**Background**

We supply arms to machine builders. One of them makes a booth for fairs, in which visitors watch a signature being engraved on a hen's egg. It needs a six-axis robot arm with an engraving spindle and a rack for four eggs. Other customers will take the same arm without the spindle to load small machines.

**Goals**

- Payload of 7 kg at the tool flange, at full reach for up to half of each cycle.
- Reach of at least 650 mm from the base axis to the wrist centre; the base turns at least 150° each way.
- Repeatability of ±0.05 mm.
- Engraves shells about 0.35 mm thick, of uneven shape, without breaking them. Eggs measure up to 60 × 45 mm.
- Arm, tool and rack together weigh at most 40 kg.
- With the wrist straight, the moving arm is at most 260 mm across, tool supply included.

**Constraints**

- 400 a year. Factory cost is to stay below 6,000 dollars without the control cabinet, and tooling below 80,000 dollars.
- We are a machine shop with hand assembly. We have no gear-cutting machines.
- The booth's bench has four M10 threads on a 140 mm square, and a bay 250 mm wide for the rack. It supplies suction of 0.3 bar.
- The cabinet drives six 200 V servo motors, 1,650 W in all. Its cable ends in a size 10B multi-pole hood.
- The tool face is ISO 9409-1-31.5-4-M5.
- Fine shell dust is always present, and the public stands close. No cable of the six axis motors may run outside the arm.
- No axis may drop when the supply fails. The three axes nearest the base must be stopped at the end of their travel even if the controller fails.

**Design reasoning**

**What each joint has to hold**

The spindle weighs little, so the 7 kg customer sizes the arm. I take 315 mm from shoulder to elbow, 390 mm on to the wrist centre and 75 mm to the flange. The shoulder stands 30 mm ahead of the base axis and the forearm's axis 30 mm above the elbow. Stretched out, the wrist centre reaches 30 + 315 + √(390² + 30²) = 736 mm.

The worst static case is the arm held level. With link masses estimated at 9.2, 3, 3 and 1.3 kg, the shoulder (J2) holds 9.81 × (7 × 0.78 + 9.2 × 0.15 + 3 × 0.315 + 3 × 0.55 + 1.3 × 0.72) = 102 N m. The elbow (J3) holds about 44 N m by the same sum. With the tool axis level, the load puts 7 × 9.81 × 0.075 = 5.2 N m on J5, and as much on J4 once the wrist is bent square to one side.

The cabinet's 1,650 W is shared out as 400, 600, 400, 100, 100 and 50 W from J1 to J6. Through the gearing, and within the reducers' own limits, this gives rated torques of 95, 140, 64, 17, 17 and 5.9 N m. No weight turns J1; it only has to accelerate the arm. With about 7 kg m² stretched out, its peak of 280 N m gives 40 rad/s². J6's 5.9 N m lets a 7 kg load sit 5.9 / 68.7 = 86 mm off its axis.

For the reducers I compare planetary and strain-wave units. Three arcminutes of backlash at the shoulder would be 0.6 mm at the wrist, against a target of ±0.05 mm. Strain-wave units have practically no backlash, and with sealed crossed-roller outputs they are also the joints' main bearings. We can't cut gears, so all six are bought.

**Keeping the arm under 260 mm**

The simplest shoulder has its motor in line with the reducer. The 600 W motor is 140 mm long behind its flange, so it would reach 213 mm to one side of the middle. With 100 mm on the other side, that is 313 mm. Instead, both arm motors lie across a bay in the middle of the upper arm, and toothed belts under the right cover drive the reducers. The arm is then about 200 mm over its covers.

The upper arm is forked at both ends. A one-sided arm would save a bearing, but it would put all the tilt on one reducer, whose middle is filled by its input shaft and leaves no way in for cables. Here the right cheek sits on the reducer and the left one on a 50 × 65 mm ball bearing with a hollow steel trunnion.

J2 and J3 share one input shaft, trunnion, pulley pair and motor plate, which doubles the batches and serves the cost aim. The input shafts turn at up to 5,900 rpm, so their seals run at about 5 m/s on a 16 mm track. Those tracks are hardened to 55 HRC and ground.

**Cables through every joint**

An outside cable loom would be cheaper, but the brief forbids it for the axis motors. The harness enters at the pedestal's rear connector and climbs through J1's hollow reducer, inside an acetal tube of 26 mm bore. It leaves the turret through the left trunnion (42 mm bore), runs under the left arm cover and enters the elbow through the second trunnion. An aluminium tube of 16 mm bore takes it through J4, and a trunnion of 24 mm bore leads the J6 lines into the wrist. Grommets and clips hold the bundle at the ends of its twists.

The spindle's own supply stays outside, in a 13 mm conduit that slides in three clips, so it comes off with the tool. The price is travel: with the conduit fitted, the controller holds J4 to ±90° and J6 to ±180°.

**A shell 0.35 mm thick**

A tool driven blindly along a nominal egg would miss the shell or go through it. I put a force sensor between flange and spindle holder, so that the controller can follow the real surface. The spindle is a bought 16 mm handpiece at 30,000 rpm.

Clamps would press on a few points and cover part of the egg. Each egg lies instead on a silicone cup with a round sealing bead. Suction of 0.3 bar over 21.5 mm gives 0.03 × π × 10.75² = 11 N. Four eggs end to end take 240 mm before any wall, and with the stand's two 3 mm ends the 250 mm bay is nearly full. They lie across the row at a pitch of 55 mm, in a stand 234 mm wide. The nests are milled in one acetal block, on a bent aluminium stand.

**Castings, plates and covers for 400 a year**

The links are hollow, with bosses and bores on several sides. Milling them from solid would turn most of each block into chips, and dies for five castings would use up the tooling money. Sand casting needs only patterns and cores. It asks for 1.2° of draft, 2 mm of stock on machined faces, and walls of 6 to 7 mm on pedestal, turret and elbow.

Turret, upper arm, elbow and forearm are A356 aluminium. The pedestal is iron, because its weight loads no motor. The neck between elbow and forearm is turned from 6061. At its waist, 56 mm outside and 46 mm inside, the load and the links beyond give about 32 N m, or 32,000 / 9,390 = 3.4 MPa, where 6061-T6 has a fatigue strength of about 95 MPa. Strength therefore doesn't set the size; the waist is as thick as the screws round it and their driver allow.

Motor plates are laser-cut steel, slotted by 3 mm to tighten the belts. Pulleys are turned from aluminium and their grooves are milled, which needs no gear cutter.

The five large covers are ABS mouldings. Vacuum forming has cheaper tools, but it can't form blind insert bosses behind the skin or a thicker floor under each screw. Foam gaskets keep the dust out, and steel sleeves take the screws' force so that the ABS doesn't creep.

**When power or control fails**

Every servo has a spring-applied brake. On J1 to J5 the brake acts through the belt, so a broken belt leaves that joint free. That keeps the arm narrow, but it could fall on someone. The manual therefore requires a guard that keeps the public out of the arm's reach, and has the arm turned aside or propped before anyone reaches in. That guard isn't in the model, and the hazard stays open until the booth's maker has built it. It also has the belts inspected every three months.

J1, J2 and J3 have urethane buffers on hardened 8 mm pins, just beyond their ranges. At J2 the rated peak of 204 N m presses the buffer with 204 / 0.0635 = 3.2 kN, before any impact; a motor out of control could press harder. At J1's 350°/s (6.1 rad/s) the stretched arm brings ½ × 7 × 6.1² = 130 J to a buffer 1.5 mm thick. Even squeezed flat, it passes on 130 / 0.0015 = 87 kN, which shears the pin. Before release all three stops need a longer stroke and stronger pins, to suit the energy at full speed. The stroke comes out of the joints' travel, of which J1 can spare 20° each way. The model still has the short buffers and the 8 mm pins.

**Assembly and service**

The J1 unit is screwed into the turret, and both are set on the pedestal. The upper arm comes down over the shoulder barrel; reducer and input shaft go in from the right, the trunnion from the left. The elbow follows in the same way, then motors and belts, J4, neck and forearm, wrist and J6. The harness is threaded before the covers close.

The motors of J2 to J5 come out without splitting a link. J6's comes out forwards with its reducer, and J1's from below, so for that one the arm must leave the bench. The J1 and J4 belts enclose the harness, which has to be drawn back to change them.

**Check against the brief**

- Payload 7 kg: met in torque with the load's centre at the flange, with 102 of 140 N m at J2; not yet shown in life. The J2 reducer's life is reckoned from 87 N m. Half a cycle at 102 and half at 48 unloaded gives a cubic mean of 84 N m, with little left for acceleration. The life has to be worked out from the customer's real cycle and then tested; if it falls short, J2 needs gentler moves or a larger reducer. With the load's centre 100 mm further out the mean is 89 N m, which shortens that life.
- Reach: met, 736 mm. Base turn: met, ±170°, of which the longer stop must leave 150°.
- Repeatability: to be tested.
- Engraving without breakage: to be tested. The nests take 60 × 45 mm eggs.
- Mass: met by estimate, 35.5 kg.
- Width: met at rest, about 230 mm with the conduit's bow; how far the bow swings out in motion is to be tested.
- Rack bay: met in width, 238 mm over the screw heads. The rack's fixing is missed: the stand needs two M6 threads in the bench besides the four M10, and the booth's maker has to agree to them. The model leaves them and their screws out.
- Bench threads (four holes on a 140 mm square), suction (11 N an egg from 0.3 bar), cabinet power (1,650 W), 10B hood and tool face (four M5 on 31.5 mm): met. The design also counts on two dowels in the bench, four suction valves, a door switch and a socket for the tool's plug. The brief names none of these, so the booth's maker must be asked for them.
- No axis motor's cable outside: met.
- Dust: gaskets and seals are in place; to be tested.
- No drop on supply failure: to be tested. Every axis has a brake, and J2's must hold well over 102 / 100 = 1 N m at the motor. A broken belt defeats it, so people must be kept from under the arm.
- End stops on three axes: missed, as J1's pin would shear; with the longer stops, impact at full speed to be tested.
- Factory cost and tooling: not costed, so neither limit is shown to be kept. Before release, all parts, machining and assembly have to be priced against the 6,000 dollars, starting with motors, reducers and force sensor, and patterns, core boxes and the moulds for the five covers and the silicone cup against the 80,000. Sand castings, laser-cut plates and the parts shared by J2 and J3 serve both.

Among the castings' thickest places are the elbow's two lifting bosses, left solid for M8 eyes. The foundry sets chills against them in the mould, and the first castings are to be sectioned.

design.py (build123d, millimetres) builds the pieces and their assembly, and ends with product, the parts list, where each made piece names the folder of its shop programs. Its other words: bodies: what moves as one, the first standing still; joins: how the copies of a body hold; joints: a tree, each at 0 in the pose drawn; stops: copies that meet at the end of a range; couples: gears, screws, belts and cables; cables: drawn only; order: each copy with the way it comes from, and how far; show: about six seconds of the product at work; stands: false if it is held, hung or bolted down; mounted: what a wall, door or bench holds; part_of: the larger machine; yearly: how many are made in a year; spec: the ratings, loads, sizes and flows of such a product; drives: what moves each axis; tools: tool points with their payload; unit: two parts of one bought reducer or screw; tolerances: datums, sizes and fits that matter, by piece. Part 1 of 5:

FILE: design.py
"""Six-axis arm, 7 kg, with an engraving spindle and a rack for four eggs.

Each link is drawn in its own frame: origin on its joint, x forward, y to the robot's left, z up.
"""
import math
from collections import namedtuple
from functools import cache

from build123d import *


# ---------------------------------------------------------------- axes
SHOULDER_X, SHOULDER_Z = 30, 335
UPPER_ARM, ELBOW_RISE, FOREARM, FLANGE_X = 315, 30, 390, 75
POSE_J2, POSE_J3, POSE_J5 = -28, -57, -61
RANGES = {"J1": (-170, 170), "J2": (-65, 145), "J3": (-70, 190), "J4": (-190, 190), "J5": (-120, 120), "J6": (-360, 360)}

# ---------------------------------------------------------------- general sizes
DRAFT = math.tan(math.radians(1.2))
STOCK = 2  # on cast faces that are machined
CAST_R, LEAD_IN = 2.5, 0.5
SLIP, TIGHT = 0.04, 0.01  # off a pilot's diameter; on a journal's (k5), and off a bearing seat's
GASKET, GASKET_SET, FOAM, FOAM_SET = 1, 0.8, 1.5, 1  # as cut and as squeezed: rubber under metal and nylon, foam under the ABS covers
LIMITER_D = {3: 4.5, 4: 6}  # the steel sleeves that take a cover screw's force
ZERO_D, ZERO_DEEP = 3, 2  # a mastering gauge's two pins enter a hole on each side of a joint's seam
PITCH = {3: 0.5, 4: 0.7, 5: 0.8, 6: 1, 8: 1.25, 10: 1.5}
TAP_DRILL = {3: 2.5, 4: 3.3, 5: 4.2, 6: 5, 8: 6.8}
CLEARANCE = {3: 3.4, 4: 4.5, 5: 5.5, 6: 6.6, 10: 11}
HEAD = {3: 5.5, 4: 7, 5: 8.5, 6: 10, 10: 16}
HEX_KEY = {3: 2.5, 4: 3, 5: 4, 6: 5, 10: 8}

# ---------------------------------------------------------------- pedestal
FOOT, FOOT_R, FOOT_TOP, FOOT_RELIEF = 170, 14, 14, 6
ANCHOR, SCALLOP_R, ANCHOR_SEAT, ANCHOR_WASHER = 70, 19, 12.5, (10.5, 20, 2)
LEDGE_W, LEDGE_DEEP, LEDGE_TOP = 50, 12, 19
LOCATOR_D, LOCATOR_DEEP, FOOT_LOCATOR = 6, 8, (77, 57)  # reamed for the bench's two dowels
ZERO_TAB, ZERO_TAB_R, ZERO_TAB_TOP = (-77, 8), 6.5, 170  # a pin in its hole touches the head of the turret's zero pin when J1 is at 0
FOOT_PAD = [(42, 90), (42, 72), (64, 50), (FOOT / 2, 50), (90, 55), (90, 90)]
PEDESTAL_ROWS = [(10, 81, 97, 12), (50, 80, 92, 18), (90, 77.5, 85, 28), (130, 74.5, 77, 48), (171, 72, 72, 70)]  # z, flat, diagonal, corner radius
PEDESTAL_WALL, DECK_UNDER, DECK_TOP, DECK_BOSS_D, DECK_HOLE = 7, 159, 171, 104, 48
BOX_HALF, BOX_TOP, BOX_R = 49, 162, 32
PANEL_X, PANEL_Z, PANEL_TILT = -98, 70, 3
PANEL_W, PANEL_H, PANEL_T = 94, 124, 4
WINDOW_W, WINDOW_H = 70, 108
PLUG_ANGLE, PLUGS = 22, [(70.5, 161), (74, 144.5)]  # the lower plug lets a gauge reach the J1 belt
CONNECTOR_V, CELL_V, BOARD_V, PANEL_PORTS = -9, -39.5, 39, [(30, 19), (-30, 19)]  # heights on the panel
CONNECTOR_FLANGE, CONNECTOR_SCREWS, CONNECTOR_CUT, CONNECTOR_BACK = (93, 43), (83, 32), (65, 35), 10  # size 10B bulkhead housing
CELL_D, CELL_L, CELL_PLAY = 14.5, 25, 0.2  # ER14250
CELL_WALL, CELL_EAR_T, CELL_EAR_W, CELL_EAR_PITCH = 1.5, 3, 12, 44
BOARD_W, BOARD_H, BOARD_T, BOARD_PITCH, BOARD_PLUGS, SPACER_L = 60, 26, 1.6, 50, (-12, 12, 0), 3
BOTTOM_HALF, BOTTOM_T = [(82, 47), (64, 47), (39, 72), (39, 82), (-39, 82), (-39, 72), (-63, 49.5), (-99, 49.5)], 2
J1_PLATE_HALF, J1_PLATE_BOSSES = [(-6, 55, 6.5), (-38, 41, 6.5), (-53, 37, -6), (-74, 25, 6)], [(-6, 55), (-38, 41), (-38, -41), (-6, -55)]
POST_W, STOP_POST_W, POST_R, POST_TOP, POST_PIN_R = 24, 36, 57, 210, 63.5
BRACKET_Z, BRACKET_T, BRACKET_HOLE, BRACKET_BOSSES = 96, 4, 26, [(38, 41), (38, -41)]
TRUNK_D = 22  # the bore of the grommets at both ends of J1's twist
COLLAR_LOW, COLLAR_T, COLLAR_GAP = 172, 2, 0.4  # the gap in degrees at each end

# ---------------------------------------------------------------- turret
TURRET_R, TURRET_LOW, SHELF_Z, TURRET_WALL = 72, 221, 264, 7
BARREL_R, BARREL_HALF, BARREL_MOUTH = 54, 55, 56
BARREL_ROOM_END = 42  # the inside of the wall that holds the support bearing and its shoulder
TURRET_SIDE = [(SHOULDER_X, SHOULDER_Z, 51), (-20, 262, 52), (-70, 210, 10), (70, 210, 10)]  # arcs: x, z, radius
THROAT = [(106, 265, 38), (106, 274, 38)]  # turret and arm clear each other for 3 degrees past the stop
BLOCK_W, BLOCK_H, BLOCK_T, BLOCK_Y, BLOCK_Z = 36, 47, 4, 73, 236.5

# ---------------------------------------------------------------- upper arm
ARM_SIDE = [(0, 0, 56), (141, 125, -130), (161, 195, -150), (0, UPPER_ARM, 48), (87, 200, 170), (157, 105, 240)]  # a negative radius is hollow
ARM_HALF, FORK_HALF, ARM_FLOOR, ARM_RIM = 77, 56.5, 64, 4.5
LOWER_FORK = [(80, -70, 10), (80, 140, 10), (42, 105, 40), (-12, 83, -12.5), (-62, 85, -14.5), (-105, 110, 10), (-105, -70, 10)]
UPPER_FORK = [(80, 385, 10), (-105, 385, 10), (-105, 195, 10), (-66, 200, -14), (-9, 197, -14), (36, 168, 10), (80, 168, 10)]
ARM_COVER_HIGH, ARM_COVER_ROUND, ARM_COVER_WALL = 22, 36, 3
ARM_SCREWS = [(26, 272), (-50, 301), (5, 144), (-77, 144), (29, 49), (-57, 8)]
MOTOR_BAY_X, MOTOR_BAY_W = -36, 64
# A hardened pin through the right cheek carries each joint's urethane buffer, which meets a milled seat in a cast lug at both ends.
BUFFERS, STOPS = {"J2": (8, 63), "J3": (14, 257)}, {"J2": (-66.5, 146.5), "J3": (-73, 193)}
STOP_PIN, STOP_PIN_TIGHT, BUFFER_D, BUFFER_L, STOP_BOSS_D, STOP_BOSS_Y, STOP_LUG_R = (8, 28), 0.03, 13, 9, 16, 75, 5
SWIVEL_BUFFER_D, SWIVEL_BUFFER_L, SWIVEL_STOP = 11, 7, 171.5  # J1's, behind the collar
MOTOR_BAY = [(-5.5, 128, 8), (-2.5, 184, 8), (-69.5, 194, 8), (-69.5, 98, 8)]
MOTOR_WINDOW_L, MOTOR_WINDOW_Z = 130, 142

# ---------------------------------------------------------------- elbow and neck
ELBOW_R, ELBOW_WALL, ELBOW_BACK, ELBOW_NOSE = 49, 6, -58, 66
ELBOW_ROWS = [(-60, 39, -44.5, 80, 3.5), (-30, 40, -44.5, 84, 3.3), (0, 41, -42, 84, 3), (25, 42, -29, 80, 2.5), (48, 42.5, -15, 74.5, 2.1), (68, 42.5, -12.5, 72.5, 2)]  # x, half width, low, high, fullness
ELBOW_COVER_ROWS = [(0, 39, -44.5, 80, 3.5), (12, 38.5, -42, 72, 3.4), (23, 37.5, -38, 59, 3.3), (32, 34, -33, 44, 3.2), (38, 26, -26, 30, 3)]  # from the rim backward
LIFTING_BOSSES, LIFTING_D, LIFTING_TOP, LIFTING_THREAD = [(22, -22), (22, 22)], 22, 92, 16  # for eye bolts DIN 580 M8
SPARE_BOSS, SPARE_BOSS_D, SPARE_BOSS_TOP = (-26, 22), 17, 86
ELBOW_SCREWS = [(14, 71.5), (-14, 71.5), (-12, -39), (12, -39)]
ELBOW_CORED, ELBOW_ROOM_END, ELBOW_END_WALL, ROLL_PASSAGE = 27, 47, 11, 30
DUCT_Y, DUCT_Z, DUCT_W, DUCT_H, DUCT_PLAY, DUCT_WALL = 28.5, 22, 12, 26, 0.2, 1  # the slot in the rear wall
GUIDE_POSTS, GUIDE_HIGH, GUIDE_T = [(27, 30), (-19, 49)], 17.5, 3
NECK_D, NECK_START, NECK_SEAM, NECK_END, SLEEVE_T = 85, 67, 87, 148, 2
SLEEVE_BORE, SLEEVE_START, SLEEVE_L = NECK_D - 2 * SLEEVE_T, NECK_SEAM + 0.2, NECK_END - NECK_SEAM - 0.4
SLEEVE_HOLES = [(angle, x) for angle in (82, -82) for x in (99, 143)]  # in each half, from its middle
NECK_WEB, NECK_FLANGE, NECK_WAIST_D, NECK_BORE, NECK_PILOT_D, NECK_PCD = (94, 104), 139, 56, 46, 52, 66
NECK_ACCESS_D, NECK_PLUG_H, NECK_PLUG_T, NECK_PLUG_TIGHT = 8, 3, 0.75, 0.08  # DIN 443 caps shut the driver holes against J4's grease

# ---------------------------------------------------------------- forearm and wrist
FOREARM_TOP = [(385, 132.5, -100), (262, -355, 400), (222, -57, 100), (183, 12.5, 22)]
FOREARM_SIDE = [(FOREARM, 0, 32), *FOREARM_TOP, *[(x, -z, r) for x, z, r in reversed(FOREARM_TOP)]]
FOREARM_HALF, FOREARM_CROWN, FOREARM_RIM, TINE_IN, TINE_FLOOR, CROTCH_X = 44, 2, 3.5, 30, 35, 306
FOREARM_COVER_HIGH, FOREARM_COVER_ROUND, COVER_WALL = 14, 20, 2.5
FOREARM_SCREWS = [(370, 28.5), (370, -28.5), (291, 39.5), (291, -39.5), (166, 0)]
PAD_X, PAD_PITCH, PAD_HIGH = (354, 185), 18, 2
VALVE_X, VALVE_L, VALVE_W, VALVE_T, VALVE_PITCH = 234, 70, 38, 6, (60, 28)
SOCKET_X, SOCKET_Y, SOCKET_Z, SOCKET_HOLE = 246, -16, 45, 14
AIR_PORTS, BARB_END = [(252, 19), (236, 19)], 9
CROTCH_HOLE, CROTCH_CAP_D = 44, 48
CAP_FLANGE, CAP_HIGH, CAP_H = 3, 15, 53
WRIST_R, WRIST_HALF, WRIST_BACK, WRIST_FRONT, ADAPTER_T = 31, 28.5, -20.5, 37, 8
CHANNEL_W, CHANNEL_END, TONGUE_W, TONGUE_END = 23, 22, 22, 8  # the cap's tongue lies in a channel on top of the wrist
WRIST_POCKET, WRIST_DOWEL_Z = 42, 27
FLANGE_D, FLANGE_T, FLANGE_PCD, FLANGE_RECESS, FLANGE_PIN = 40, 8, 31.5, 20, 5  # ISO 9409-1-31.5-4-M5

# ---------------------------------------------------------------- tool and rack
SENSOR_D, SENSOR_L = 58, 22
HOLDER_PLATE, HOLDER_L, HOLDER_ROOT_D, HOLDER_TIP_D = 9, 92, 25, 20
SPINDLE_D, SPINDLE_L, SPINDLE_SEAT, SPINDLE_NOSE, COLLET_L, BURR_OUT = 16, 62, 88, 30, 11, 17
TOOL_TIP = FLANGE_X + SENSOR_L + SPINDLE_SEAT + SPINDLE_NOSE + COLLET_L + BURR_OUT
CONDUIT_D = 13
RACK_X, RACK_W, RACK_DEEP, RACK_H, RACK_T, NEST_T, NEST_PITCH = 228, 234, 72, 150, 3, 32, 55
Egg = namedtuple("Egg", "length d blunt")  # blunt: from that end to the widest section
EGG, LARGEST_EGG = Egg(57, 44, 25), Egg(60, 45, 26)  # they lie across the row, so that class L fits the rack's width
NEST_RISE, BEAD_D, BEAD_W, BEAD_HIGH = 8, 24, 2, 1.5  # the nest's axis over the rim; the sealing bead


# ---------------------------------------------------------------- planes, named for the way they face
def top(z, x=0, y=0): return Plane((x, y, z), (1, 0, 0), (0, 0, 1))
def under(z, x=0, y=0): return Plane((x, y, z), (1, 0, 0), (0, 0, -1))
def left(y, x=0, z=0): return Plane((x, y, z), (1, 0, 0), (0, 1, 0))
def right(y, x=0, z=0): return Plane((x, -y, z), (1, 0, 0), (0, -1, 0))
def front(x, y=0, z=0): return Plane((x, y, z), (0, 1, 0), (1, 0, 0))
def back(x, y=0, z=0): return Plane((x, y, z), (0, -1, 0), (-1, 0, 0))


def grid(u, v, x=0, y=0):
    return [(x + i * u / 2, y + j * v / 2) for i, j in ((1, 1), (-1, 1), (-1, -1), (1, -1))]


BASE = Rot(0, 0, -90)
ARM = BASE * Pos(SHOULDER_X, 0, SHOULDER_Z) * Rot(0, POSE_J2, 0)
ELBOW = ARM * Pos(0, 0, UPPER_ARM) * Rot(0, -POSE_J3, 0)
FORE = ELBOW * Pos(0, 0, ELBOW_RISE)
WRIST = FORE * Pos(FOREARM, 0, 0) * Rot(0, -POSE_J5, 0)
FRAME = {"base": BASE, "turret": BASE, "arm": ARM, "elbow": ELBOW, "forearm": FORE, "wrist": WRIST, "tool": WRIST}
ANCHORS = grid(2 * ANCHOR, 2 * ANCHOR)
PANEL = Plane(back(PANEL_X, 0, PANEL_Z).location * Rot(-PANEL_TILT, 0, 0))


def spot(plane, u=0, v=0, w=0, turn=0):
    """The plane moved along its own axes, and turned about its normal."""
    return Plane(plane.location * Pos(u, v, w) * Rot(0, 0, turn))


def flipped(plane):
    return Plane(plane.origin, plane.x_dir, -plane.z_dir)


def circle_of(plane, pcd, angles):
    """Planes on a bolt circle; a count in place of the angles spaces them evenly, astride the axes."""
    angles = [(k + 0.5) * 360 / angles for k in range(angles)] if isinstance(angles, int) else angles
    return [spot(spot(plane, turn=a), pcd / 2) for a in angles]


def radial(angle, radius, z):
    return Plane(Rot(0, 0, angle) * front(radius, 0, z).location)


PANEL_INSIDE, PANEL_OUTSIDE = flipped(PANEL.offset(GASKET_SET)), PANEL.offset(GASKET_SET + PANEL_T)
BOARD = spot(PANEL_INSIDE, 0, -BOARD_V, SPACER_L, 180)
CELL_HOLDER, CONNECTOR = spot(PANEL_INSIDE, 0, -CELL_V), spot(PANEL_OUTSIDE, 0, CONNECTOR_V)

# ---------------------------------------------------------------- drives
# The motors are short versions for robots, made to order: the spigot, bolt circle and shaft diameter of the usual 60 and 40 frames,
# with a shorter body and shaft. The reducers' gear sets are catalogue sizes, but their housings and output seals are made to order,
# to fit the castings. Those of J1 and J5 carry their input shafts in sealed bearings of their own.
# J6's motor stands in its reducer's grease and has a shaft seal. Faces that shut grease in and have no O-ring get flange sealant.
# A motor's origin is the middle of its flange face, and its shaft points along z.
Motor = namedtuple("Motor", "watts frame across spigot pcd screw angles flange shaft shaft_l stator brake encoder grams")
MOTOR_600 = Motor(600, 60, 78, 50, 70, 5, (45, 135, 225, 315), 7, 14, 28, 86, 32, 22, (1050, 420, 350, 80))
MOTOR_400 = MOTOR_600._replace(watts=400, stator=64, grams=(760, 310, 350, 80))
MOTOR_100 = Motor(100, 40, 52, 30, 46, 4, (45, 225), 6, 8, 20, 44, 24, 18, (270, 90, 150, 40))
MOTOR_50 = MOTOR_100._replace(watts=50, stator=30, brake=22, encoder=16, grams=(190, 60, 140, 40))
MOTORS = {"J1": MOTOR_400, "J2": MOTOR_600, "J3": MOTOR_400, "J4": MOTOR_100, "J5": MOTOR_100, "J6": MOTOR_50}

# A reducer's flange runs from z = 0 to thick, its input faces +z and its output face lies at -depth.
# The output bearing runs from nose to split, the flexspline's cup from split to mouth.
Reducer = namedtuple("Reducer", "size ratio pitch body flange thick pcd count screw sink depth nose split mouth "
                                "hub hub_pcd hub_count hub_screw hub_thread hub_bore pilot pilot_high cover_bore grams")
REDUCERS = {
    "J1": Reducer("32 hollow", 50, 81, 112, 134, 8, 123, 12, 5, -52, 52, -48, -28, 4, 92, 78, 8, 6, 13, 40.2, 100, 5, 40.2, (1450, 450, 800, 650)),
    "J2": Reducer("25", 100, 63.5, 86, 101, 9, 94, 12, 4, 0, 36, -33, -23, 6, 64, 38, 10, 6, 12, 19.5, 68, -6, 68, (680, 220, 380, 190)),
    "J3": Reducer("20", 100, 51, 72, 86, 9, 79, 12, 3, 0, 30, -27, -18.5, 6, 54, 38, 8, 5, 11, 19.5, 56, -6, 56, (480, 130, 220, 120)),
    "J4": Reducer("17 hollow", 50, 43, 62, 76, 6, 69, 8, 3, 0, 24, -21, -12, 4, 50, 36, 8, 4, 10, 24, 50, 3, 44, (270, 75, 140, 60)),  # output rollers of size 20, for 91 N m of tilt
    "J5": Reducer("17 flat", 80, 42, 42, 56, 10, 49, 8, 3, 3, 8, -5, 0, 7, 32, 24, 8, 3, 6.5, 8.2, 30, 0, 10.2, (100, 25, 50, 50)),
    "J6": Reducer("14", 50, 35.5, 57, 57, 12, 49, 8, 3, -6, 10, -13, 0, 11, 40, 31.5, [14, 166, 194, 256, 284, 346], 3, 7, 11, 38, 2, 16, (140, 120, 95, 35)),
}
BEARINGS = {"Support": (6810, 50, 65, 7, 52), "Wrist": (6706, 30, 37, 4, 8), "Roll": (6805, 25, 37, 7, 22), "Tail": (6705, 25, 32, 4, 7),
            "Cap": (6901, 12, 24, 6, 11), "Tip": (6900, 10, 22, 6, 10)}  # number, bore, outside, width, grams; all sealed on both sides
SUPPORT_BEARING, WRIST_BEARING, ROLL_BEARING, TAIL_BEARING, CAP_BEARING, TIP_BEARING = (sizes[1:4] for sizes in BEARINGS.values())
FAST_BEARINGS = ("Roll", "Tail", "Cap", "Tip")  # those of the input shafts have clearance C3, which their fits take up
SEALS = {"J2 lip": (86, 96, 6), "J3 lip": (72, 84, 6), "J4 lip": (62, 77, 5), "Input": (16, 24, 3), "Roll": (28, 35, 4), "Nose": (22, 28, 4)}
# The input shafts of J2, J3 and J4 are hardened to 55 HRC where their seals run, and plunge-ground there (DIN 3760) and on their journals.
TRACK_HRC, SEAL_CONE = 55, (0.7, 1.5)  # the rise and length of the cone that opens an input seal's lip
BEARING_FLOAT = 0.5  # a shoulder stands off a bearing that doesn't locate its shaft
HUB_PROUD = 0.2  # a hub stands past its shaft's end, so that the end screw clamps it
Key = namedtuple("Key", "w length sunk")
KEY, SMALL_KEY = Key(4, 10, 2.5), Key(2, 6, 1.2)  # DIN 6885 A
Circlip = namedtuple("Circlip", "bore d t")  # as it lies in its groove
BORE_CLIP, ROLL_CLIP, SWIVEL_CLIP, GROOVE_PLAY = Circlip(18, 23, 1), Circlip(23.9, 30, 1.2), Circlip(37.5, 46, 1.75), 0.1  # DIN 472 22, DIN 471 25 and 40
END_WASHER, SHAFT_WASHER = (3.2, 9, 0.8), (4.3, 12, 1)  # ISO 7093, on J6's wave generator and on the tip bearings
WRIST_WASHER, PULLEY_WASHER = (3.2, 12, END_WASHER[2]), (4.3, 16, SHAFT_WASHER[2])  # in the pulleys' recesses

# J2 and J3, along the reducer's z. The tip's end screw draws bearing, spacer and wave generator against the collar, on which the seal runs.
# Both outer rings sit in H7 bores. The tip's locates the shaft, between a shoulder and a circlip; the cap's floats.
TIP_BEARING_Z, WAVE_HUB, CAP_BEARING_Z, INPUT_SEAL_Z, CAP_T, INPUT_KEYS = -24, (-11, 2), 7, 3.5, 3, [(14, -4.5), (12, 20)]  # a key's shaft diameter and middle
CIRCLIP_Z, CAP_NOSE_D, O_RING, O_RING_SET, O_RING_OUT = TIP_BEARING_Z - 1.15, 28, 1.5, 1.2, 7  # the O-ring's bore is so much wider than the spigot
# J1, in heights. A key drives the pulley, and a circlip holds it and its loose flange against a collar.
J1_SHAFT_D, J1_SHAFT_BORE, J1_SHAFT_END, J1_COLLAR = 40, 32, 134, (44, 5)
# J4, along the elbow's x. Two circlips hold the shaft between its bearings: the front one ahead of the wave generator, the rear one behind the pulley.
ROLL_SHAFT_ENDS, ROLL_SHAFT_BORE, ROLL_MIDDLE_D, ROLL_BEARING_X, ROLL_WAVE_END, ROLL_SEAT_END = (-71.5, 90.5), 20, 27, 55, 78, 81
ROLL_SEAL_X, NOSE_SEAL_X = 50, 85.5
J5_SHAFT_D = 10  # up to the pulley's shoulder
Tube = namedtuple("Tube", "d bore length flange_d flange_t", defaults=(0, 0))
J1_TUBE, J4_TUBE = Tube(30, 26, 103, 56, 3), Tube(18, 16, 176.5)
J4_TUBE_END, GLUE_GAP, NECK_LIP_D = 102.5, 0.1, 17  # the roll tube is bonded into the neck up to a lip
Trunnion = namedtuple("Trunnion", "bearing bore shoulder_d shoulder pilot_d pilot flange_d flange_t pcd count screw")
TRUNNION = Trunnion(SUPPORT_BEARING, 42, 54, 10, 56, 7.5, 76, 4, 66, 6, 4)
WRIST_TRUNNION = Trunnion(WRIST_BEARING, 24, 32, 7, 34, 5, 51, 3, 43, 4, 3)

# The pulleys' grooves are HTD 5M and 3M to JB/T 7512.2. root and corner: the radii at a groove's bottom and at its mouth.
Belt = namedtuple("Belt", "pitch width back cord root corner deep flange screw")
HTD5, HTD3 = Belt(5, 9, 1.7, 0.57, 1.56, 0.5, 2.16, 1.5, 4), Belt(3, 6, 1.2, 0.38, 0.91, 0.3, 1.28, 1, 3)
BELT_PLAY, FLANK_ANGLE = 0.5, 7
# bears: the radius of the key or flat. lock: the set screw's length, or 0 if a screw or circlip on the shaft's end holds the pulley.
# boss: steps of (diameter, length) on the open side. recess: (diameter, depth) in the flange's side. rim: the flange's height over the teeth.
Pulley = namedtuple("Pulley", "belt teeth bore key bears lock boss recess rim", defaults=(0, (), (), 2))
PULLEY_20, MOTOR_PULLEY_25 = Pulley(HTD5, 20, 14, 5, 9, 4, rim=0), Pulley(HTD5, 25, 14, 5, 9, 6)
PULLEY_25, PULLEY_40 = Pulley(HTD5, 25, 12, 4, 7.5, boss=((15.5, 4.5),), recess=(17, 3)), Pulley(HTD5, 40, 40, 4, 21.5)
PULLEY_28, WRIST_PULLEY_28 = Pulley(HTD3, 28, 8, 0, 3.5, 6), Pulley(HTD3, 28, 8, 2, 4.8, recess=(13, 1.5))
PULLEY_42 = Pulley(HTD3, 42, 25, 0, 12, 4, ((33, 4.5), (27, 1)), (34, 3))
Stage = namedtuple("Stage", "driver driven length rise")  # rise: from the motor's flange to the belt
STAGES = {"J1": Stage(PULLEY_20, PULLEY_40, 255, 14), "J2": Stage(MOTOR_PULLEY_25, PULLEY_25, 355, 18), "J3": Stage(MOTOR_PULLEY_25, PULLEY_25, 415, 18),
          "J4": Stage(PULLEY_28, PULLEY_42, 189, 6), "J5": Stage(PULLEY_28, WRIST_PULLEY_28, 360, 13)}
PLATE_T, PLATE_EARS, PLATE_SCREWS = 5, (84, 34), (74, 20)
SMALL_PLATE_T, SMALL_PLATE, SMALL_PLATE_SCREWS, J5_PLATE_Y, TENSION_TRAVEL = 4, (62, 40), (53, 16), 33, 3


def tip_radius(pulley):
    return pulley.teeth * pulley.belt.pitch / math.tau - pulley.belt.cord


def pulley_width(pulley):
    return pulley.belt.flange + pulley.belt.width + 2 * BELT_PLAY


def pulley_length(pulley):
    return pulley_width(pulley) + sum(length for _, length in pulley.boss)


def centres(joint):
    """The distance between the shafts that the stock belt asks for."""
    driver, driven, length, _ = STAGES[joint]
    free = length - (driver.teeth + driven.teeth) * driver.belt.pitch / 2
    return (free + math.sqrt(free ** 2 - 8 * (tip_radius(driven) - tip_radius(driver)) ** 2)) / 4


J2_MOTOR_Z = math.sqrt(centres("J2") ** 2 - MOTOR_BAY_X ** 2)
J3_MOTOR_Z = UPPER_ARM - math.sqrt(centres("J3") ** 2 - MOTOR_BAY_X ** 2)
J4_MOTOR_Z, J5_MOTOR_X = ELBOW_RISE - centres("J4"), FOREARM - centres("J5")
CARRIER = {"J1": "base", "J2": "arm", "J3": "arm", "J4": "elbow", "J5": "forearm", "J6": "wrist"}  # the link that holds the motor
MOTOR_AT = {"J1": top(128, -centres("J1")), "J2": right(ARM_FLOOR, MOTOR_BAY_X, J2_MOTOR_Z), "J3": right(ARM_FLOOR, MOTOR_BAY_X, J3_MOTOR_Z),
            "J4": spot(back(ELBOW_BACK, 0, J4_MOTOR_Z), turn=180), "J5": spot(right(J5_PLATE_Y, J5_MOTOR_X), turn=90), "J6": front(WRIST_FRONT)}
GEAR_AT = {"J1": top(TURRET_LOW), "J2": right(ARM_FLOOR), "J3": right(ARM_FLOOR, 0, UPPER_ARM),
           "J4": back(ELBOW_NOSE + REDUCERS["J4"].thick, 0, ELBOW_RISE), "J5": right(TINE_FLOOR, FOREARM),
           "J6": back(WRIST_FRONT + ADAPTER_T + REDUCERS["J6"].thick)}
HUB_AT = {"J1": ("base", GEAR_AT["J1"]), "J2": ("turret", right(ARM_FLOOR, SHOULDER_X, SHOULDER_Z)), "J3": ("elbow", right(ARM_FLOOR)),
          "J4": ("forearm", back(ELBOW_NOSE + REDUCERS["J4"].thick)), "J5": ("wrist", right(TINE_FLOOR)), "J6": ("tool", GEAR_AT["J6"])}
HUB_FACE = {j: flipped(plane.offset(-REDUCERS[j].depth)) for j, (_, plane) in HUB_AT.items()}
ARM_JOINTS, BARRELS = {"J2": 0, "J3": UPPER_ARM}, {"J2": (SHOULDER_X, SHOULDER_Z), "J3": (0, 0)}


def pulley_face(joint):
    """The flange's face of a reducer's pulley, along the reducer's z."""
    stage = STAGES[joint]
    return GEAR_AT[joint].to_local_coords(MOTOR_AT[joint].offset(stage.rise - BELT_PLAY + pulley_width(stage.driven)).origin).Z


def shaft_end(joint):
    return pulley_face(joint) - STAGES[joint].driven.recess[1] - HUB_PROUD


def key_seat(d, z, key=KEY):
    return spot(front(d / 2 - key.sunk, 0, z), turn=90)


KEY_SEATS, J1_KEY_SEAT = [key_seat(*sizes) for sizes in INPUT_KEYS], key_seat(J1_SHAFT_D, pulley_face("J1") - pulley_width(PULLEY_40) / 2)
J5_KEY_SEAT = key_seat(WRIST_PULLEY_28.bore, shaft_end("J5") - SMALL_KEY.length / 2 - HUB_PROUD, SMALL_KEY)
J1_CLIP_Z = pulley_face("J1") - pulley_width(PULLEY_40) - HTD5.flange - SWIVEL_CLIP.t
ROLL_CLIP_X = (ROLL_SHAFT_ENDS[0] + PULLEY_42.recess[1] - ROLL_CLIP.t, ROLL_WAVE_END)

# ---------------------------------------------------------------- where covers and fittings sit
ARM_COVER_Y, FOREARM_COVER_Y = ARM_HALF + FOAM_SET, FOREARM_HALF + FOAM_SET
FOREARM_PAD_Y = FOREARM_COVER_Y + FOREARM_COVER_HIGH + PAD_HIGH
ARM_PAD = spot(top(ARM_COVER_HIGH + PAD_HIGH, -16, 283), turn=POSE_J2)
CLIP_REACH, CLIP_RISE, CLIP_FOOT = 12, 11.5, 4
CLIPS = [("turret", right(BLOCK_Y + BLOCK_T, 0, 221)), ("arm", Plane(right(ARM_COVER_Y).location * ARM_PAD.location)),
         ("forearm", spot(right(FOREARM_PAD_Y, PAD_X[0]), turn=-90))]
VALVE, SADDLE, SOCKET = left(FOREARM_PAD_Y, VALVE_X), spot(left(FOREARM_PAD_Y, PAD_X[0]), turn=90), top(SOCKET_Z, SOCKET_X, SOCKET_Y)
ELBOW_COVER, WRIST_CAP, TOOL_FLANGE = back(ELBOW_BACK - FOAM_SET), back(WRIST_BACK), front(FLANGE_X - FLANGE_T)
SENSOR, HOLDER, RACK = front(FLANGE_X), front(FLANGE_X + SENSOR_L), top(0, RACK_X)
NEST_BLOCK = top(RACK_H, RACK_X - RACK_T / 2)
FOREARM_WALL_Y = 28  # the inside of the right-hand wall
LUG_L, LUG_T, LUG_H, LUG_SEAT_D = 12, 0.8, 7, 25
EARTH_STUDS = {"base": spot(under(150, 54), turn=90), "turret": spot(left(-18, SHOULDER_X, SHOULDER_Z), turn=90), "arm": spot(left(ARM_FLOOR + 1, -44, 252), turn=90),
               "elbow": back(ELBOW_BACK, 1, 56), "forearm": left(-FOREARM_WALL_Y - 1, 216, -17)}
EARTH_WALLS = {"turret": 10, "arm": ARM_FLOOR + 1 - FORK_HALF, "elbow": ELBOW_END_WALL, "forearm": TINE_FLOOR + STOCK - FOREARM_WALL_Y - 1}  # tapped right through
TRUNK_CLIP, TRUNK_X, TRUNK_CLIP_Z = (30, 15, 19), -32, (66, 215)  # the loop's width, height and rise
LEAD_CLIP, LEAD_CLIP_X, LEAD_CLIP_Z = (13, 5, 9), 302.5, -21
ROOT_CLIP, ROOT_CLIP_X = (17, 15, FOREARM_WALL_Y), 192
HARNESS_CLIPS = {"trunk": ("arm", TRUNK_CLIP, [left(ARM_FLOOR + STOCK, TRUNK_X, z) for z in TRUNK_CLIP_Z], 0),
                 "lead": ("forearm", LEAD_CLIP, [spot(left(TINE_FLOOR + STOCK, LEAD_CLIP_X, LEAD_CLIP_Z), turn=-90)], 0),
                 "root": ("forearm", ROOT_CLIP, [spot(left(-FOREARM_WALL_Y, ROOT_CLIP_X), turn=-90)], TINE_FLOOR + STOCK - FOREARM_WALL_Y)}
GUIDE, PLATE_TOP = back(ELBOW_BACK), MOTOR_AT["J1"].origin.Z + PLATE_T
NESTS = [(k - 1.5) * NEST_PITCH for k in range(4)]

# ---------------------------------------------------------------- screwed joints
# A spot lies where the thread begins and faces the head. through: the length of a hole that is tapped right through.
# Screws in metal are class 12.9, coated with zinc flake (ISO 10683), and go in with threadlocker, which also seals the holes that are tapped through.
# Those of the ABS covers go in dry, and are tightened on steel sleeves.
Screws = namedtuple("Screws", "link spots d length grip through kind deeper", defaults=(0, "ISO4762", 0))


def pair(plane, pitch):
    return [spot(plane, pitch / 2), spot(plane, -pitch / 2)]


def four(plane, u, v):
    return [spot(plane, *p) for p in grid(u, v)]


def housing_screws(joint, link, face, length, grip, through=0):
    gear = REDUCERS[joint]
    return Screws(link, circle_of(face, gear.pcd, gear.count), gear.screw, length, grip, through)


def hub_screws(joint, length, grip):
    gear, (link, plane) = REDUCERS[joint], HUB_AT[joint]
    return Screws(link, [flipped(s) for s in circle_of(plane.offset(-gear.depth), gear.hub_pcd, gear.hub_count)], gear.hub_screw, length, grip)


def motor_screws(joint, length, through):
    motor = MOTORS[joint]
    return Screws(CARRIER[joint], [flipped(s) for s in circle_of(MOTOR_AT[joint], motor.pcd, motor.angles)], motor.screw, length, motor.flange, through)


def harness_screw(plane, sizes):
    return spot(plane, sizes[0] / 2 + 6)


def input_face(joint):
    return flipped(GEAR_AT[joint].offset(REDUCERS[joint].thick))


def seen_from(plane, screws):
    """The same screws in the coordinates of a piece that sits on the plane."""
    return screws._replace(spots=[Plane(plane.location.inverse() * s.location) for s in screws.spots])


COVER_SEAT = 4  # thickness of a cover under its screw heads
COLLAR_HOLES = [(angle, z) for angle in (86, -86) for z in (182, 206)]
SCREWS = {
    "J1 housing": housing_screws("J1", "turret", input_face("J1"), 12, 4),
    "J2 housing": housing_screws("J2", "arm", GEAR_AT["J2"], 20, 12, ARM_FLOOR - FORK_HALF),
    "J3 housing": housing_screws("J3", "arm", GEAR_AT["J3"], 20, 12, ARM_FLOOR - FORK_HALF),
    "J4 housing": housing_screws("J4", "elbow", input_face("J4"), 12, 6),
    "J5 housing": housing_screws("J5", "forearm", GEAR_AT["J5"], 12, 7, TINE_FLOOR - TINE_IN),
    "J6 housing": housing_screws("J6", "wrist", input_face("J6"), 25, 19, ADAPTER_T),
    "J1 hub": hub_screws("J1", 20, 9), "J2 hub": hub_screws("J2", 20, 10), "J3 hub": hub_screws("J3", 16, 7),
    "J4 hub": hub_screws("J4", 16, 8), "J5 hub": hub_screws("J5", 8, 3), "J6 hub": hub_screws("J6", 10, 4.5),
    **{f"{j} motor": motor_screws(j, 12, PLATE_T) for j in ("J1", "J2", "J3")},
    **{f"{j} motor": motor_screws(j, 10, SMALL_PLATE_T) for j in ("J4", "J5")},
    "J6 motor": motor_screws("J6", 12, ADAPTER_T),
    "J1 plate": Screws("base", [under(PLATE_TOP, *p) for p in J1_PLATE_BOSSES], 4, 12, PLATE_T),
    "bracket": Screws("base", [under(PLATE_TOP, *p) for p in BRACKET_BOSSES], 4, 12, BRACKET_T),
    **{f"{j} plate": Screws("arm", four(MOTOR_AT[j], *PLATE_SCREWS), 4, 12, PLATE_T, deeper=1) for j in ("J2", "J3")},
    **{f"{j} plate": Screws(CARRIER[j], four(MOTOR_AT[j], *SMALL_PLATE_SCREWS), 3, 8, SMALL_PLATE_T, deeper=1) for j in ("J4", "J5")},
    "J1 tube": Screws("turret", circle_of(GEAR_AT["J1"].offset(REDUCERS["J1"].thick + REDUCERS["J1"].pilot_high), 48, 3), 3, 8, J1_TUBE.flange_t),
    **{f"{j} trunnion": Screws("arm", circle_of(left(ARM_FLOOR, 0, z), TRUNNION.pcd, TRUNNION.count), 4, 10, TRUNNION.flange_t, ARM_FLOOR - FORK_HALF)
       for j, z in (("J2", 0), ("J3", UPPER_ARM))},
    "J5 trunnion": Screws("forearm", circle_of(left(TINE_FLOOR, FOREARM), WRIST_TRUNNION.pcd, WRIST_TRUNNION.count), 3, 8, WRIST_TRUNNION.flange_t, TINE_FLOOR - TINE_IN),
    "bottom": Screws("base", [under(FOOT_RELIEF, x, s * y) for x, y in ((78, 25), (25, 78), (-25, 78), (-76, 45.7)) for s in (1, -1)], 3, 8, GASKET_SET + BOTTOM_T, 0, "ISO7380"),
    "panel": Screws("base", [spot(PANEL, u, v) for u in (40.5, -40.5) for v in (-54, 22, 54)], 4, 10, GASKET_SET + PANEL_T, 0, "ISO7380", 1),
    "connector": Screws("base", four(CONNECTOR, *CONNECTOR_SCREWS), 4, 8, 4, PANEL_T),
    "cell holder": Screws("base", pair(CELL_HOLDER, CELL_EAR_PITCH), 3, 6, CELL_EAR_T, PANEL_T),
    "board": Screws("base", pair(BOARD.offset(-SPACER_L), BOARD_PITCH), 3, 8, SPACER_L + BOARD_T, PANEL_T),
    "plugs": Screws("base", [radial(PLUG_ANGLE, *p) for p in PLUGS], 5, 6, 0, 0, "ISO7380"),
    "collar": Screws("base", [radial(a + half, TURRET_R - COLLAR_T, z) for half in (0, 180) for a, z in COLLAR_HOLES], 3, 8, COLLAR_T, 0, "ISO7380"),
    "blocks": Screws("turret", [s for side in (right, left) for s in pair(side(BLOCK_Y, 0, 251), 22)], 5, 10, BLOCK_T),
    "zero pin": Screws("turret", [back(-TURRET_R, 0, 235)], 6, 8, 0),
    **{f"{side.__name__} arm cover": Screws("arm", [side(ARM_HALF, *p) for p in ARM_SCREWS], 4, 12, FOAM_SET + COVER_SEAT) for side in (right, left)},
    "elbow cover": Screws("elbow", [back(ELBOW_BACK, *p) for p in ELBOW_SCREWS], 3, 10, FOAM_SET + COVER_SEAT),
    "guide": Screws("elbow", [spot(GUIDE, *p) for p in GUIDE_POSTS], 3, 25, GUIDE_HIGH, ELBOW_END_WALL),
    "neck": Screws("forearm", circle_of(back(NECK_END), NECK_PCD, 8), 4, 16, NECK_END - NECK_FLANGE),
    "sleeve": Screws("forearm", [Plane(front(0).location * radial(a + half, SLEEVE_BORE / 2, x).location) for half in (0, 180) for a, x in SLEEVE_HOLES], 3, 6, SLEEVE_T, 0, "ISO7380"),
    **{f"{side.__name__} forearm cover": Screws("forearm", [side(FOREARM_HALF, *p) for p in FOREARM_SCREWS], 3, 10, FOAM_SET + COVER_SEAT) for side in (right, left)},
    "socket": Screws("forearm", four(SOCKET, 19, 19), 3, 6, 2, 8, "ISO7380"),
    "valve plate": Screws("forearm", four(VALVE, *VALVE_PITCH), 3, 10, VALVE_T),
    "valve ports": Screws("forearm", pair(spot(front(VALVE_X + VALVE_L / 2, FOREARM_PAD_Y + VALVE_T / 2), turn=90), 12), 3, 6, 0, 0, "ISO7380"),
    "saddle": Screws("forearm", pair(SADDLE, PAD_PITCH), 3, 10, 6),
    **{f"{link} clip": Screws(link, pair(plane, PAD_PITCH), 3, 8, CLIP_FOOT, BLOCK_T) for link, plane in CLIPS},
    **{f"{link} earth": Screws(link, [plane], 4, 8, LUG_T, EARTH_WALLS.get(link, 0)) for link, plane in EARTH_STUDS.items()},
    **{f"{name} tie": Screws(link, [harness_screw(p, sizes) for p in planes], 3, 6, 2, wall) for name, (link, sizes, planes, wall) in HARNESS_CLIPS.items()},
    "adapter": Screws("wrist", four(front(WRIST_FRONT), 46, 51), 4, 16, ADAPTER_T),
    "wrist cap": Screws("wrist", four(WRIST_CAP, 48, 45), 3, 8, GASKET_SET + CAP_FLANGE),
    "tongue": Screws("wrist", pair(spot(top(CAP_H / 2, TONGUE_END - 4), turn=90), 12), 3, 8, CAP_FLANGE, (CAP_H - WRIST_POCKET) / 2),
    "sensor": Screws("tool", circle_of(SENSOR, FLANGE_PCD, 4), 5, 12, 6, FLANGE_T),
    "holder": Screws("tool", circle_of(HOLDER, 46, [0, 90, 180, 270]), 4, 12, 4.5),
    "rack": Screws("base", [s for side in (left, right) for s in pair(side(RACK_W / 2 - RACK_T, RACK_X - 2, RACK_H - 13), 40)], 4, 12, RACK_T, 0, "ISO7380"),
}
SPINDLE_LOCK = Screws("tool", [Plane(HOLDER.location * radial(270, HOLDER_ROOT_D / 2, 36).location)], 4, 4, 0, 6)
INPUT_END_SCREWS = Screws("arm", [under(TIP_BEARING_Z + HUB_PROUD), top(shaft_end("J2"))], 4, 10, HUB_PROUD + SHAFT_WASHER[2])
J5_END_SCREW = Screws("forearm", [top(shaft_end("J5"))], 3, 8, HUB_PROUD + END_WASHER[2], 0, "ISO7380")
J6_END_SCREW = Screws("wrist", [top(MOTOR_50.shaft_l)], 3, 6, HUB_PROUD + END_WASHER[2])
LIFTING_HOLES = Screws("elbow", [top(LIFTING_TOP, *p) for p in LIFTING_BOSSES], 8, LIFTING_THREAD - 2, 0)
SPARE_HOLE = Screws("elbow", [top(SPARE_BOSS_TOP, *SPARE_BOSS)], 5, 6, 0)
AIR_FITTINGS = [Screws("base", [spot(PANEL_OUTSIDE, *p) for p in PANEL_PORTS], 5, 4, 0, PANEL_T),
                Screws("forearm", [top(SOCKET_Z, *p) for p in AIR_PORTS], 5, 4, 0, 8)]

# ---------------------------------------------------------------- dowels and zero marks
# A spot lies on the face of the piece that a dowel is pressed into. through: the length of a hole that is reamed right through.
# tight: a stop pin takes knocks, and its hole in aluminium is reamed so much under size.
Dowels = namedtuple("Dowels", "link host spots d length sunk through tight", defaults=(0, 0))
DOWEL_POSITION = 0.02  # the tolerance zone of the neck's pilot bore and of the dowel's hole in its floor
DOG_SLOT = 0.4  # J1's flange is slotted so far along its radius: the spigot centres it, and the dog only clocks it


def hub_dowel(joint, host, radius, d, length):
    return Dowels(HUB_AT[joint][0], host, [spot(flipped(HUB_FACE[joint]), radius)], d, length, length / 2)


def housing_dowel(joint, host, face, through=0):
    return Dowels(CARRIER[joint], host, [spot(face, REDUCERS[joint].pcd / 2)], 3, 8, 4, through)


DOWELS = {
    "J1 hub": hub_dowel("J1", "Pedestal", 39, 4, 10), "J2 hub": hub_dowel("J2", "Turret", 27, 4, 10), "J3 hub": hub_dowel("J3", "Elbow housing", 22, 4, 10),
    "J4 hub": hub_dowel("J4", "Neck", 20, 3, 8), "J5 hub": hub_dowel("J5", "Wrist body", 7.5, 3, 8),
    "J1 housing": Dowels("turret", "Turret", [spot(input_face("J1"), REDUCERS["J1"].pcd / 2)], *STOP_PIN, 10, 0, STOP_PIN_TIGHT),  # it stands on through the flange as J1's dog
    **{f"{j} housing": housing_dowel(j, "Upper arm", GEAR_AT[j]) for j in ARM_JOINTS}, "J4 housing": housing_dowel("J4", "Elbow housing", input_face("J4")),
    "J5 housing": housing_dowel("J5", "Forearm", GEAR_AT["J5"], TINE_FLOOR - TINE_IN), "J6 housing": housing_dowel("J6", "Motor adapter", input_face("J6")),
    "neck": Dowels("forearm", "Forearm", [spot(back(NECK_END), NECK_PCD / 2)], 4, 10, 5),
    "J1 stop": Dowels("base", "Pedestal", [top(POST_TOP, -POST_PIN_R)], *STOP_PIN, 20),
    "arm stops": Dowels("arm", "Upper arm", [flipped(right(FORK_HALF, *p)) for p in BUFFERS.values()], *STOP_PIN, STOP_BOSS_Y - FORK_HALF, STOP_BOSS_Y - FORK_HALF, STOP_PIN_TIGHT),
}
FOOT_LOCATORS, ZERO_TAB_HOLE = [under(0, s * FOOT_LOCATOR[0], s * FOOT_LOCATOR[1]) for s in (1, -1)], top(ZERO_TAB_TOP, *ZERO_TAB)
ZERO_MARKS = {"turret": [front(SHOULDER_X + BARREL_R - 0.5, 51, SHOULDER_Z)], "arm": [front(ARM_SIDE[0][2], 61), top(UPPER_ARM + ARM_SIDE[3][2], 0, 61)],
              "elbow": [top(ELBOW_R - 0.5, 0, 52), top(ELBOW_RISE + NECK_D / 2, ELBOW_NOSE - 4)], "neck": [top(NECK_D / 2, NECK_START + 4)],
              "forearm": [top(FOREARM_SIDE[0][2], FOREARM + 3, 35)], "wrist": [top(WRIST_R, 3, 25)]}

# ---------------------------------------------------------------- machined seats
# A seat is cut from its floor along the floor's normal. A fit is bored to H7 (M7 for a bearing) and has a lead-in.
Seat = namedtuple("Seat", "floor d high fit", defaults=(False,))


def hub_seat(joint, high):
    return Seat(flipped(HUB_FACE[joint]), REDUCERS[joint].hub, high, True)


def at_stop(joint, angle, beyond=0, inward=0):
    """The point of turret or elbow that lies so far past the buffer's middle, and so far inside its circle, with the joint at that angle."""
    x, z = BUFFERS[joint][0], BUFFERS[joint][1] - ARM_JOINTS[joint]
    radius = math.hypot(x, z)
    turn = math.atan2(z, x) - math.radians(angle) - math.copysign(1, angle) * beyond / radius
    return BARRELS[joint][0] + (radius - inward) * math.cos(turn), BARRELS[joint][1] + (radius - inward) * math.sin(turn)

def barrel_seats(joint):
    """The seal, the cup's floor, the hub pilot and the stops on the right of a joint's barrel, and the support bearing on its left."""
    (x, z), (_, seal_d, seal_w), (_, bearing_d, bearing_w) = BARRELS[joint], SEALS[f"{joint} lip"], SUPPORT_BEARING
    shoulder, stop_floor = ARM_FLOOR - TRUNNION.shoulder - bearing_w, STOP_BOSS_Y - STOP_PIN[1] - 1
    return [*[Seat(side(BARREL_HALF, x, z), 2 * BARREL_R + 2, STOCK) for side in (right, left)],
            Seat(right(BARREL_HALF - seal_w - 1, x, z), seal_d, seal_w + 1, True),
            Seat(flipped(HUB_FACE[joint]).offset(STOCK), REDUCERS[joint].body + 3, STOCK + CAST_R), hub_seat(joint, STOCK),
            *[Seat(right(stop_floor, *at_stop(joint, angle, -0.5)), BUFFER_D + 1, BARREL_HALF - stop_floor) for angle in STOPS[joint]],
            Seat(left(shoulder, x, z), bearing_d - TIGHT, BARREL_HALF - shoulder, True), Seat(left(shoulder - 6, x, z), bearing_d - 4, 6)]


def lug_seat(link):
    return Seat(EARTH_STUDS[link], LUG_SEAT_D, STOCK)


def spot_faces(screws, high):
    return [Seat(s.offset(screws.grip), HEAD[screws.d] + 1, high) for s in screws.spots]


DECK_BOSSES = [*SCREWS["J1 plate"].spots, *SCREWS["bracket"].spots, EARTH_STUDS["base"]]
PEDESTAL_SEATS = [Seat(top(POST_TOP), 2 * TURRET_R + 2, STOCK), Seat(top(COLLAR_LOW), 2 * POST_R, POST_TOP - COLLAR_LOW), hub_seat("J1", 3), *spot_faces(SCREWS["J1 hub"], STOCK),
                  *[Seat(top(ANCHOR_SEAT, *p), 22, STOCK) for p in ANCHORS], *[Seat(s, 15, STOCK) for s in DECK_BOSSES],
                  *[Seat(s, 11, 6) for s in SCREWS["plugs"].spots], Seat(top(DECK_UNDER - 1), DECK_HOLE, 11)]
TURRET_SEATS = [Seat(under(TURRET_LOW), 2 * TURRET_R + 2, STOCK), Seat(input_face("J1"), REDUCERS["J1"].flange + 1, REDUCERS["J1"].thick),
                Seat(input_face("J1").offset(-7), REDUCERS["J1"].pilot, 7, True),
                *barrel_seats("J2"), *spot_faces(SCREWS["J2 hub"], STOCK), lug_seat("turret")]
ARM_SEATS = [*[Seat(GEAR_AT[j], REDUCERS[j].flange + 1, ARM_HALF - ARM_FLOOR) for j in ("J2", "J3")],
             *[Seat(GEAR_AT[j].offset(-8.5), REDUCERS[j].body, 8.5, True) for j in ("J2", "J3")],
             *[Seat(left(ARM_FLOOR, 0, z), TRUNNION.flange_d + 2, STOCK + 1) for z in (0, UPPER_ARM)],
             *[Seat(left(ARM_FLOOR - 8.5, 0, z), TRUNNION.pilot_d, 8.5, True) for z in (0, UPPER_ARM)], lug_seat("arm")]
ELBOW_SEATS = [*barrel_seats("J3"), *spot_faces(SCREWS["J3 hub"], STOCK), *[Seat(s, LIFTING_D + 3, STOCK) for s in LIFTING_HOLES.spots],
               Seat(input_face("J4"), NECK_D + 3, STOCK), Seat(input_face("J4").offset(-3.5), REDUCERS["J4"].pilot, 3.5, True),
               Seat(front(ROLL_BEARING_X, 0, ELBOW_RISE), ROLL_BEARING[1] - TIGHT, 7.5, True),
               Seat(front(ROLL_SEAL_X, 0, ELBOW_RISE), SEALS["Roll"][1], ROLL_BEARING_X - ROLL_SEAL_X, True),
               Seat(front(ELBOW_ROOM_END - 1, 0, ELBOW_RISE), ROLL_PASSAGE, ROLL_SEAL_X - ELBOW_ROOM_END + 1),
               Seat(back(ELBOW_BACK, 0, 18), 134, STOCK), Seat(back(ELBOW_BACK + TAIL_BEARING[2], 0, ELBOW_RISE), TAIL_BEARING[1] - TIGHT, TAIL_BEARING[2], True),
               Seat(back(ELBOW_BACK + ELBOW_END_WALL + 1, 0, ELBOW_RISE), ROLL_PASSAGE, ELBOW_END_WALL + 1 - TAIL_BEARING[2])]
FOREARM_SEATS = [Seat(GEAR_AT["J5"], REDUCERS["J5"].flange + 1.5, FOREARM_HALF - TINE_FLOOR), Seat(GEAR_AT["J5"].offset(-6), REDUCERS["J5"].body, 6, True),
                 Seat(left(TINE_FLOOR, FOREARM), WRIST_TRUNNION.flange_d + 1, STOCK + 1), Seat(left(TINE_FLOOR - 6, FOREARM), WRIST_TRUNNION.pilot_d, 6, True),
                 Seat(back(NECK_END), NECK_D + 3, STOCK), Seat(back(NECK_END + 4), NECK_PILOT_D, 4, True),
                 Seat(front(CROTCH_X - 1), CROTCH_CAP_D + 1, 6), Seat(front(CROTCH_X - 9), CROTCH_HOLE, 8), lug_seat("forearm")]
WRIST_SEATS = [hub_seat("J5", 1.5), Seat(left(WRIST_HALF - 4.5), WRIST_BEARING[1] - TIGHT, 4.5, True), Seat(left(WRIST_HALF - 8.5), 34, 4), *spot_faces(SCREWS["J5 hub"], 3.5)]
ADAPTER_SEATS = [Seat(top(ADAPTER_T - 2.5), REDUCERS["J6"].pilot, 2.5, True), Seat(top(-1), MOTOR_50.spigot, ADAPTER_T - 1.5, True)]

# ================================================================ sketches that several pieces share
def outline(arcs, inset=0):
    """The face inside arcs (x, y, radius), taken anticlockwise and joined by their tangents."""
    arcs = [(Vector(x, y), r - inset) for x, y, r in arcs]
    lines = []
    for (a, ra), (b, rb) in zip(arcs, arcs[1:] + arcs[:1]):
        turn = math.atan2((b - a).Y, (b - a).X) - math.acos((ra - rb) / (b - a).length)
        out = Vector(math.cos(turn), math.sin(turn))
        lines.append((a + out * ra, b + out * rb))
    edges = []
    for (start, end), (following, _) in zip(lines, lines[1:] + lines[:1]):
        edges += [Edge.make_line(start, end), Edge.make_tangent_arc(end, (end - start).normalized(), following)]
    return Face(Wire(edges))


def corners(width, height, radius, x=0, y=0):
    """The arcs of a rounded rectangle."""
    return [(x + i * (width / 2 - radius), y + j * (height / 2 - radius), radius) for i, j in ((1, 1), (-1, 1), (-1, -1), (1, -1))]


def polygon(points):
    return Face(Wire.make_polygon(points))


def oval(x, half, low, high, fullness, inset=0):
    """A section across x, between an ellipse (fullness 2) and a rectangle."""
    def point(turn):
        u, v = math.cos(turn), math.sin(turn)
        out = (abs(u) ** fullness + abs(v) ** fullness) ** (-1 / fullness)
        out = 0.9 * out + 0.1
        return Vector(x, (half - inset) * out * u, (low + high) / 2 + ((high - low) / 2 - inset) * out * v)
    return Face(Wire([Edge.make_spline([point(math.radians(a - 90)) for a in range(0, 360, 15)], periodic=True, parameters=list(range(25)))]))


# ================================================================ features that several pieces share
def drafted(arcs, half, inset=0, crown=None, mode=Mode.ADD):
    """A side outline carried to both sides of the parting at y = 0, with draft."""
    crown = half * DRAFT if crown is None else crown
    loft([right(y) * outline(arcs, inset - out) for y, out in ((-half, 0), (0, crown), (half, 0))], ruled=True, mode=mode)


def tapered(plane, arcs, high, inset=0, slope=2 * DRAFT, mode=Mode.ADD):
    """An outline that narrows as it rises from the plane."""
    loft([plane * outline(arcs, inset), plane.offset(high) * outline(arcs, inset + abs(high) * slope)], ruled=True, mode=mode)


def turned(profile, plane=Plane.XY, mode=Mode.ADD):
    """A profile of (radius, height) revolved about the plane's normal."""
    revolve(plane * (Plane.XZ * polygon(profile)), Axis(plane.origin, plane.z_dir), mode=mode)


def boss(plane, d, high, slope=2 * DRAFT, mode=Mode.ADD):
    turned([(0, 0), (d / 2, 0), (d / 2 - abs(high) * slope, high), (0, high)], plane, mode)


def barrel(x, z, radius, half):
    turned([(0, -half), (radius - half * DRAFT, -half), (radius, 0), (radius - half * DRAFT, half), (0, half)], Plane((x, 0, z), (0, 0, -1), (0, 1, 0)))


def creases(part, where):
    """The sharp edges whose middles lie in a region."""
    def sharp(edge):
        normals = [f.normal_at(edge @ 0.5) for f in part.faces() if edge in f.edges()]
        return len(normals) == 2 and normals[0].get_angle(normals[1]) > 8
    return [e for e in part.edges() if where(e @ 0.5) and sharp(e)]


def dome(arcs, high, round_over, wall=0, mode=Mode.ADD):
    """A cover's crown: it rises from the outline on a quarter ellipse."""
    turns = [math.radians(a) for a in range(0, 85, 14)]
    rows = [(wall + (round_over - wall) * (1 - math.cos(t)), (high - wall) * math.sin(t) / math.sin(turns[-1])) for t in turns]
    loft([Plane.XY.offset(z) * outline(arcs, inset + z * 2 * DRAFT) for inset, z in rows], mode=mode)


def thread_depths(screws):
    """How deep the thread and the tap drill go."""
    if screws.through:
        return screws.through, screws.through
    thread = math.ceil(2 * (screws.length - screws.grip + 1.5 * PITCH[screws.d])) / 2 + screws.deeper
    return thread, thread + math.ceil(4 * PITCH[screws.d]) / 2


def cutter(profile):
    return Solid.revolve(Plane.XZ * polygon(profile), 360, Axis.Z)


def tapped(*sets):
    for screws in sets:
        r, core, (thread, drill) = screws.d / 2, TAP_DRILL[screws.d] / 2, thread_depths(screws)
        end = [(0, -thread)] if screws.through else [(core, -thread), (core, -drill), (0, -drill - core * math.tan(math.radians(20)))]
        hole = cutter([(0, 0.2), (r, 0.2), (r, -thread), *end])
        add([s * hole for s in screws.spots], mode=Mode.SUBTRACT)


def drilled(spots, d, low, high):
    add([Solid.make_cylinder(d / 2, high - low, s.offset(low)) for s in spots], mode=Mode.SUBTRACT)


def cleared(*sets):
    for screws in sets:
        drilled(screws.spots, CLEARANCE[screws.d], -0.5, screws.grip + 0.5)


def doweled(*sets):
    for dowels in sets:
        drilled(dowels.spots, dowels.d - dowels.tight, -(dowels.through or dowels.sunk), 0)


def slipped_over(dowels, deep=0):
    """The holes of the piece that the dowels clock."""
    drilled(dowels.spots, dowels.d + SLIP / 2, 0, deep or dowels.length - dowels.sunk + 0.5)


def zero_marked(spots):
    r = ZERO_D / 2
    hole = cutter([(0, 2), (r, 2), (r, -ZERO_DEEP), (0, -ZERO_DEEP - r * math.tan(math.radians(20)))])
    add([s * hole for s in spots], mode=Mode.SUBTRACT)


def bored(seats):
    for floor, d, high, fit in seats:
        mouth = [(d / 2, high - LEAD_IN), (d / 2 + LEAD_IN, high)] if fit else [(d / 2, high)]
        turned([(0, 0), (d / 2, 0), *mouth, (0, high)], floor, Mode.SUBTRACT)


def ring(bore, d, low, high, plane=Plane.XY, mode=Mode.ADD):
    turned([(bore / 2, low), (d / 2, low), (d / 2, high), (bore / 2, high)], plane, mode)


def broken(profile):
    """A turned profile (radius, height[, chamfer]) with its chamfers cut."""
    points = []
    for before, (r, z, *size), after in zip(profile[-1:] + profile, profile, profile[1:] + profile):
        corner = Vector(r, z)
        points += [corner + (Vector(*other[:2]) - corner).normalized() * size[0] for other in (before, after)] if size else [corner]
    return [(p.X, p.Y) for p in points]


# ================================================================ the castings' outsides
def octagon(z, flat, diagonal, radius, inset=0):
    a, b = flat - radius, (diagonal - radius) * math.sqrt(2) - (flat - radius)
    centres = [(a, b), (b, a), (-b, a), (-a, b), (-a, -b), (-b, -a), (b, -a), (a, -b)]
    return top(z) * outline([(x, y, radius) for x, y in centres], inset)


def connector_box(wall=0, rear=0):
    lean, low, high = math.tan(math.radians(PANEL_TILT)), -STOCK - wall, BOX_TOP - wall
    with BuildPart() as box:
        sections = []
        for z in (low, high):
            x, y = PANEL_X - STOCK + rear + (z - PANEL_Z) * lean, BOX_HALF - wall - (z - PANEL_Z) * DRAFT
            sections.append(top(z) * polygon([(x, -y), (-30, -y), (-30, y), (x, y)]))
        loft(sections, ruled=True)
        fillet(box.edges().group_by(Axis.Z)[-1].sort_by(Axis.X)[0], BOX_R - wall)
        fillet([e for e in box.edges() if abs(e.center().Y) > 20 and e.center().Z > 10 and e.center().X < -31], 4)
    return box.part
